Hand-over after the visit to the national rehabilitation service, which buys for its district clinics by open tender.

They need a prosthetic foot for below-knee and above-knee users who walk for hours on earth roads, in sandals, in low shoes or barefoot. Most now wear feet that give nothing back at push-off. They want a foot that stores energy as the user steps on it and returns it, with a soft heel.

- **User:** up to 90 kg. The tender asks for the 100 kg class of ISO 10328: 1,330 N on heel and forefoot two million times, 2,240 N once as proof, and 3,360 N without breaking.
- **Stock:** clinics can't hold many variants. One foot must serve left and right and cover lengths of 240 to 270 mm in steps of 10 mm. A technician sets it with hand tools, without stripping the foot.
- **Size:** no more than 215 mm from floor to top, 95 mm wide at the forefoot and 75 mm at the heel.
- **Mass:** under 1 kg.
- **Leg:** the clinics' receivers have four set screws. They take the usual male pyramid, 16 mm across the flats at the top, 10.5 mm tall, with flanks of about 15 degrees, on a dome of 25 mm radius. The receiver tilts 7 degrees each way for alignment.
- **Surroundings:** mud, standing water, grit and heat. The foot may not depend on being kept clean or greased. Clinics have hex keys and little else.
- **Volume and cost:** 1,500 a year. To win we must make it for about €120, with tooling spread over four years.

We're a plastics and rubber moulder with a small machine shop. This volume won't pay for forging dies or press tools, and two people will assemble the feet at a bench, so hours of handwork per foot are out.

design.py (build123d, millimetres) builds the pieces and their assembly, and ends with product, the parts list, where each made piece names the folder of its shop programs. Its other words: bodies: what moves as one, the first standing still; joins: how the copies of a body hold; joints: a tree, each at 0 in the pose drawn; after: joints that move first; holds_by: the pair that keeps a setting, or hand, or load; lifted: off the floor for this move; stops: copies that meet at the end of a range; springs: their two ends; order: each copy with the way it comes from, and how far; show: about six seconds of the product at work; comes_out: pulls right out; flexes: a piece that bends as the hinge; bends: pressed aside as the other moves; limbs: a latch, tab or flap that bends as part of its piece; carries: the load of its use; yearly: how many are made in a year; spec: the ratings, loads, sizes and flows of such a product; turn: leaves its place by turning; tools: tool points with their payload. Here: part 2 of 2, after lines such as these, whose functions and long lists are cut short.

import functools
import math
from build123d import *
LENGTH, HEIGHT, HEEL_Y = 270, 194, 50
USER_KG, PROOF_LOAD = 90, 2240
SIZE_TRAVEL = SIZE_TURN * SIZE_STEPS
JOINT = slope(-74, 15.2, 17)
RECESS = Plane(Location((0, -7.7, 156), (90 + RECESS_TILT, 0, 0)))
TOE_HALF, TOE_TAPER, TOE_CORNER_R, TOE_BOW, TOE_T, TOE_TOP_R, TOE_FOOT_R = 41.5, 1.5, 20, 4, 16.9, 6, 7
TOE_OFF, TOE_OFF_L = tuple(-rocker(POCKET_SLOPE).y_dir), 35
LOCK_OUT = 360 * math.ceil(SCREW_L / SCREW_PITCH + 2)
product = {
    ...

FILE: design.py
    "order": [
        {"put": ["Sole spring-1"]},
        {"put": ["Insert-3", "Insert-4", "Insert-5", "Insert-6", "Insert-7"], "from": [0, 0, -1], "travel": 20},
        {"put": ["Heel bumper-1"], "from": [0, 0, 1], "travel": 20},
        {"group": "shank", "steps": [
            {"put": ["Blade-1"]},
            {"put": ["Insert-1", "Insert-2"], "from": [0, 0, 1], "travel": 20},
        ]},
        {"put": ["@shank"], "from": [0, 0, 1], "travel": 40},
        {"put": ["Nut plate-1"], "from": tuple(JOINT.z_dir), "travel": 25},
        {"put": ["Washer plate-1"], "from": tuple(-JOINT.z_dir), "travel": 20},
        {"put": ["Spring disc-1", "Spring disc-3"], "from": tuple(-JOINT.z_dir), "travel": 20},
        {"put": ["Spring disc-2", "Spring disc-4"], "from": tuple(-JOINT.z_dir), "travel": 20},
        {"put": ["Spring bolt-1", "Spring bolt-2"], "from": tuple(-JOINT.z_dir), "travel": 45},
        {"put": ["Adapter-1"], "from": [0, -1, 0], "travel": 30},
        {"put": ["Backing plate-1"], "from": [0, 1, 0], "travel": 20},
        {"put": ["Adapter disc-1", "Adapter disc-3"], "from": [0, 1, 0], "travel": 20},
        {"put": ["Adapter disc-2", "Adapter disc-4"], "from": [0, 1, 0], "travel": 20},
        {"put": ["Adapter bolt-1", "Adapter bolt-2"], "from": [0, 1, 0], "travel": 55},
        {"put": ["Adapter cap-1"], "from": tuple(RECESS.z_dir), "travel": 20},
        {"put": ["Heel cup-1"], "from": [0, 1, 0], "travel": 75},
        {"put": ["Heel screw-1", "Heel screw-2"], "from": [0, 0, -1], "travel": 20},
        {"put": ["Arch skirt-1"], "from": [0, 0, -1], "travel": 25},
        {"put": ["Cover screw-3", "Cover screw-4"], "from": [0, 0, -1], "travel": 20},
        {"put": ["Toe cap-1"], "from": TOE_OFF, "travel": TOE_OFF_L},
        {"put": ["Lock screw-1"], "from": [0, 0, -1], "travel": 25},
        {"put": ["Instep cover-1"], "from": [0, 0, 1], "travel": 70},
        {"put": ["Cover screw-1", "Cover screw-2"], "from": [0, 0, 1], "travel": 30},
    ],
    "show": [
        # Fitting: the shortest shoe, and back
        {"move": {"lock": LOCK_OUT}, "seconds": 0.4},
        {"move": {"length.turn": SIZE_TRAVEL}, "seconds": 0.7},
        {"move": {"length.turn": 0}, "seconds": 0.6},
        {"move": {"lock": 0}, "seconds": 0.4},
        *2 * [
            {"move": {"heel": 8, "blade": -1}, "seconds": 0.5},  # heel strike
            {"move": {"heel": 0, "blade": 2}, "seconds": 0.6},  # mid-stance
            {"move": {"blade": 5, "forefoot": 2.5}, "seconds": 0.7},  # late stance
            {"move": {"blade": 0, "forefoot": 0}, "seconds": 0.4},  # toe-off
        ],
    ],
    "tools": [{"on": "Adapter-1", "at": [0, 0, HEIGHT], "payload_kg": USER_KG}],  # no tool: the user stands on the pyramid
    "carries": [{"on": ["Adapter-1"], "newtons": PROOF_LOAD}],
    "spec": {
        "size": [LENGTH, 2 * TOE_HALF, HEIGHT],
        "loads": [{"joint": "heel", "newtons": PROOF_LOAD}, {"joint": "forefoot", "newtons": PROOF_LOAD}, {"joint": "blade", "newton_metres": 310}],
        "grams": 850,
    },
}
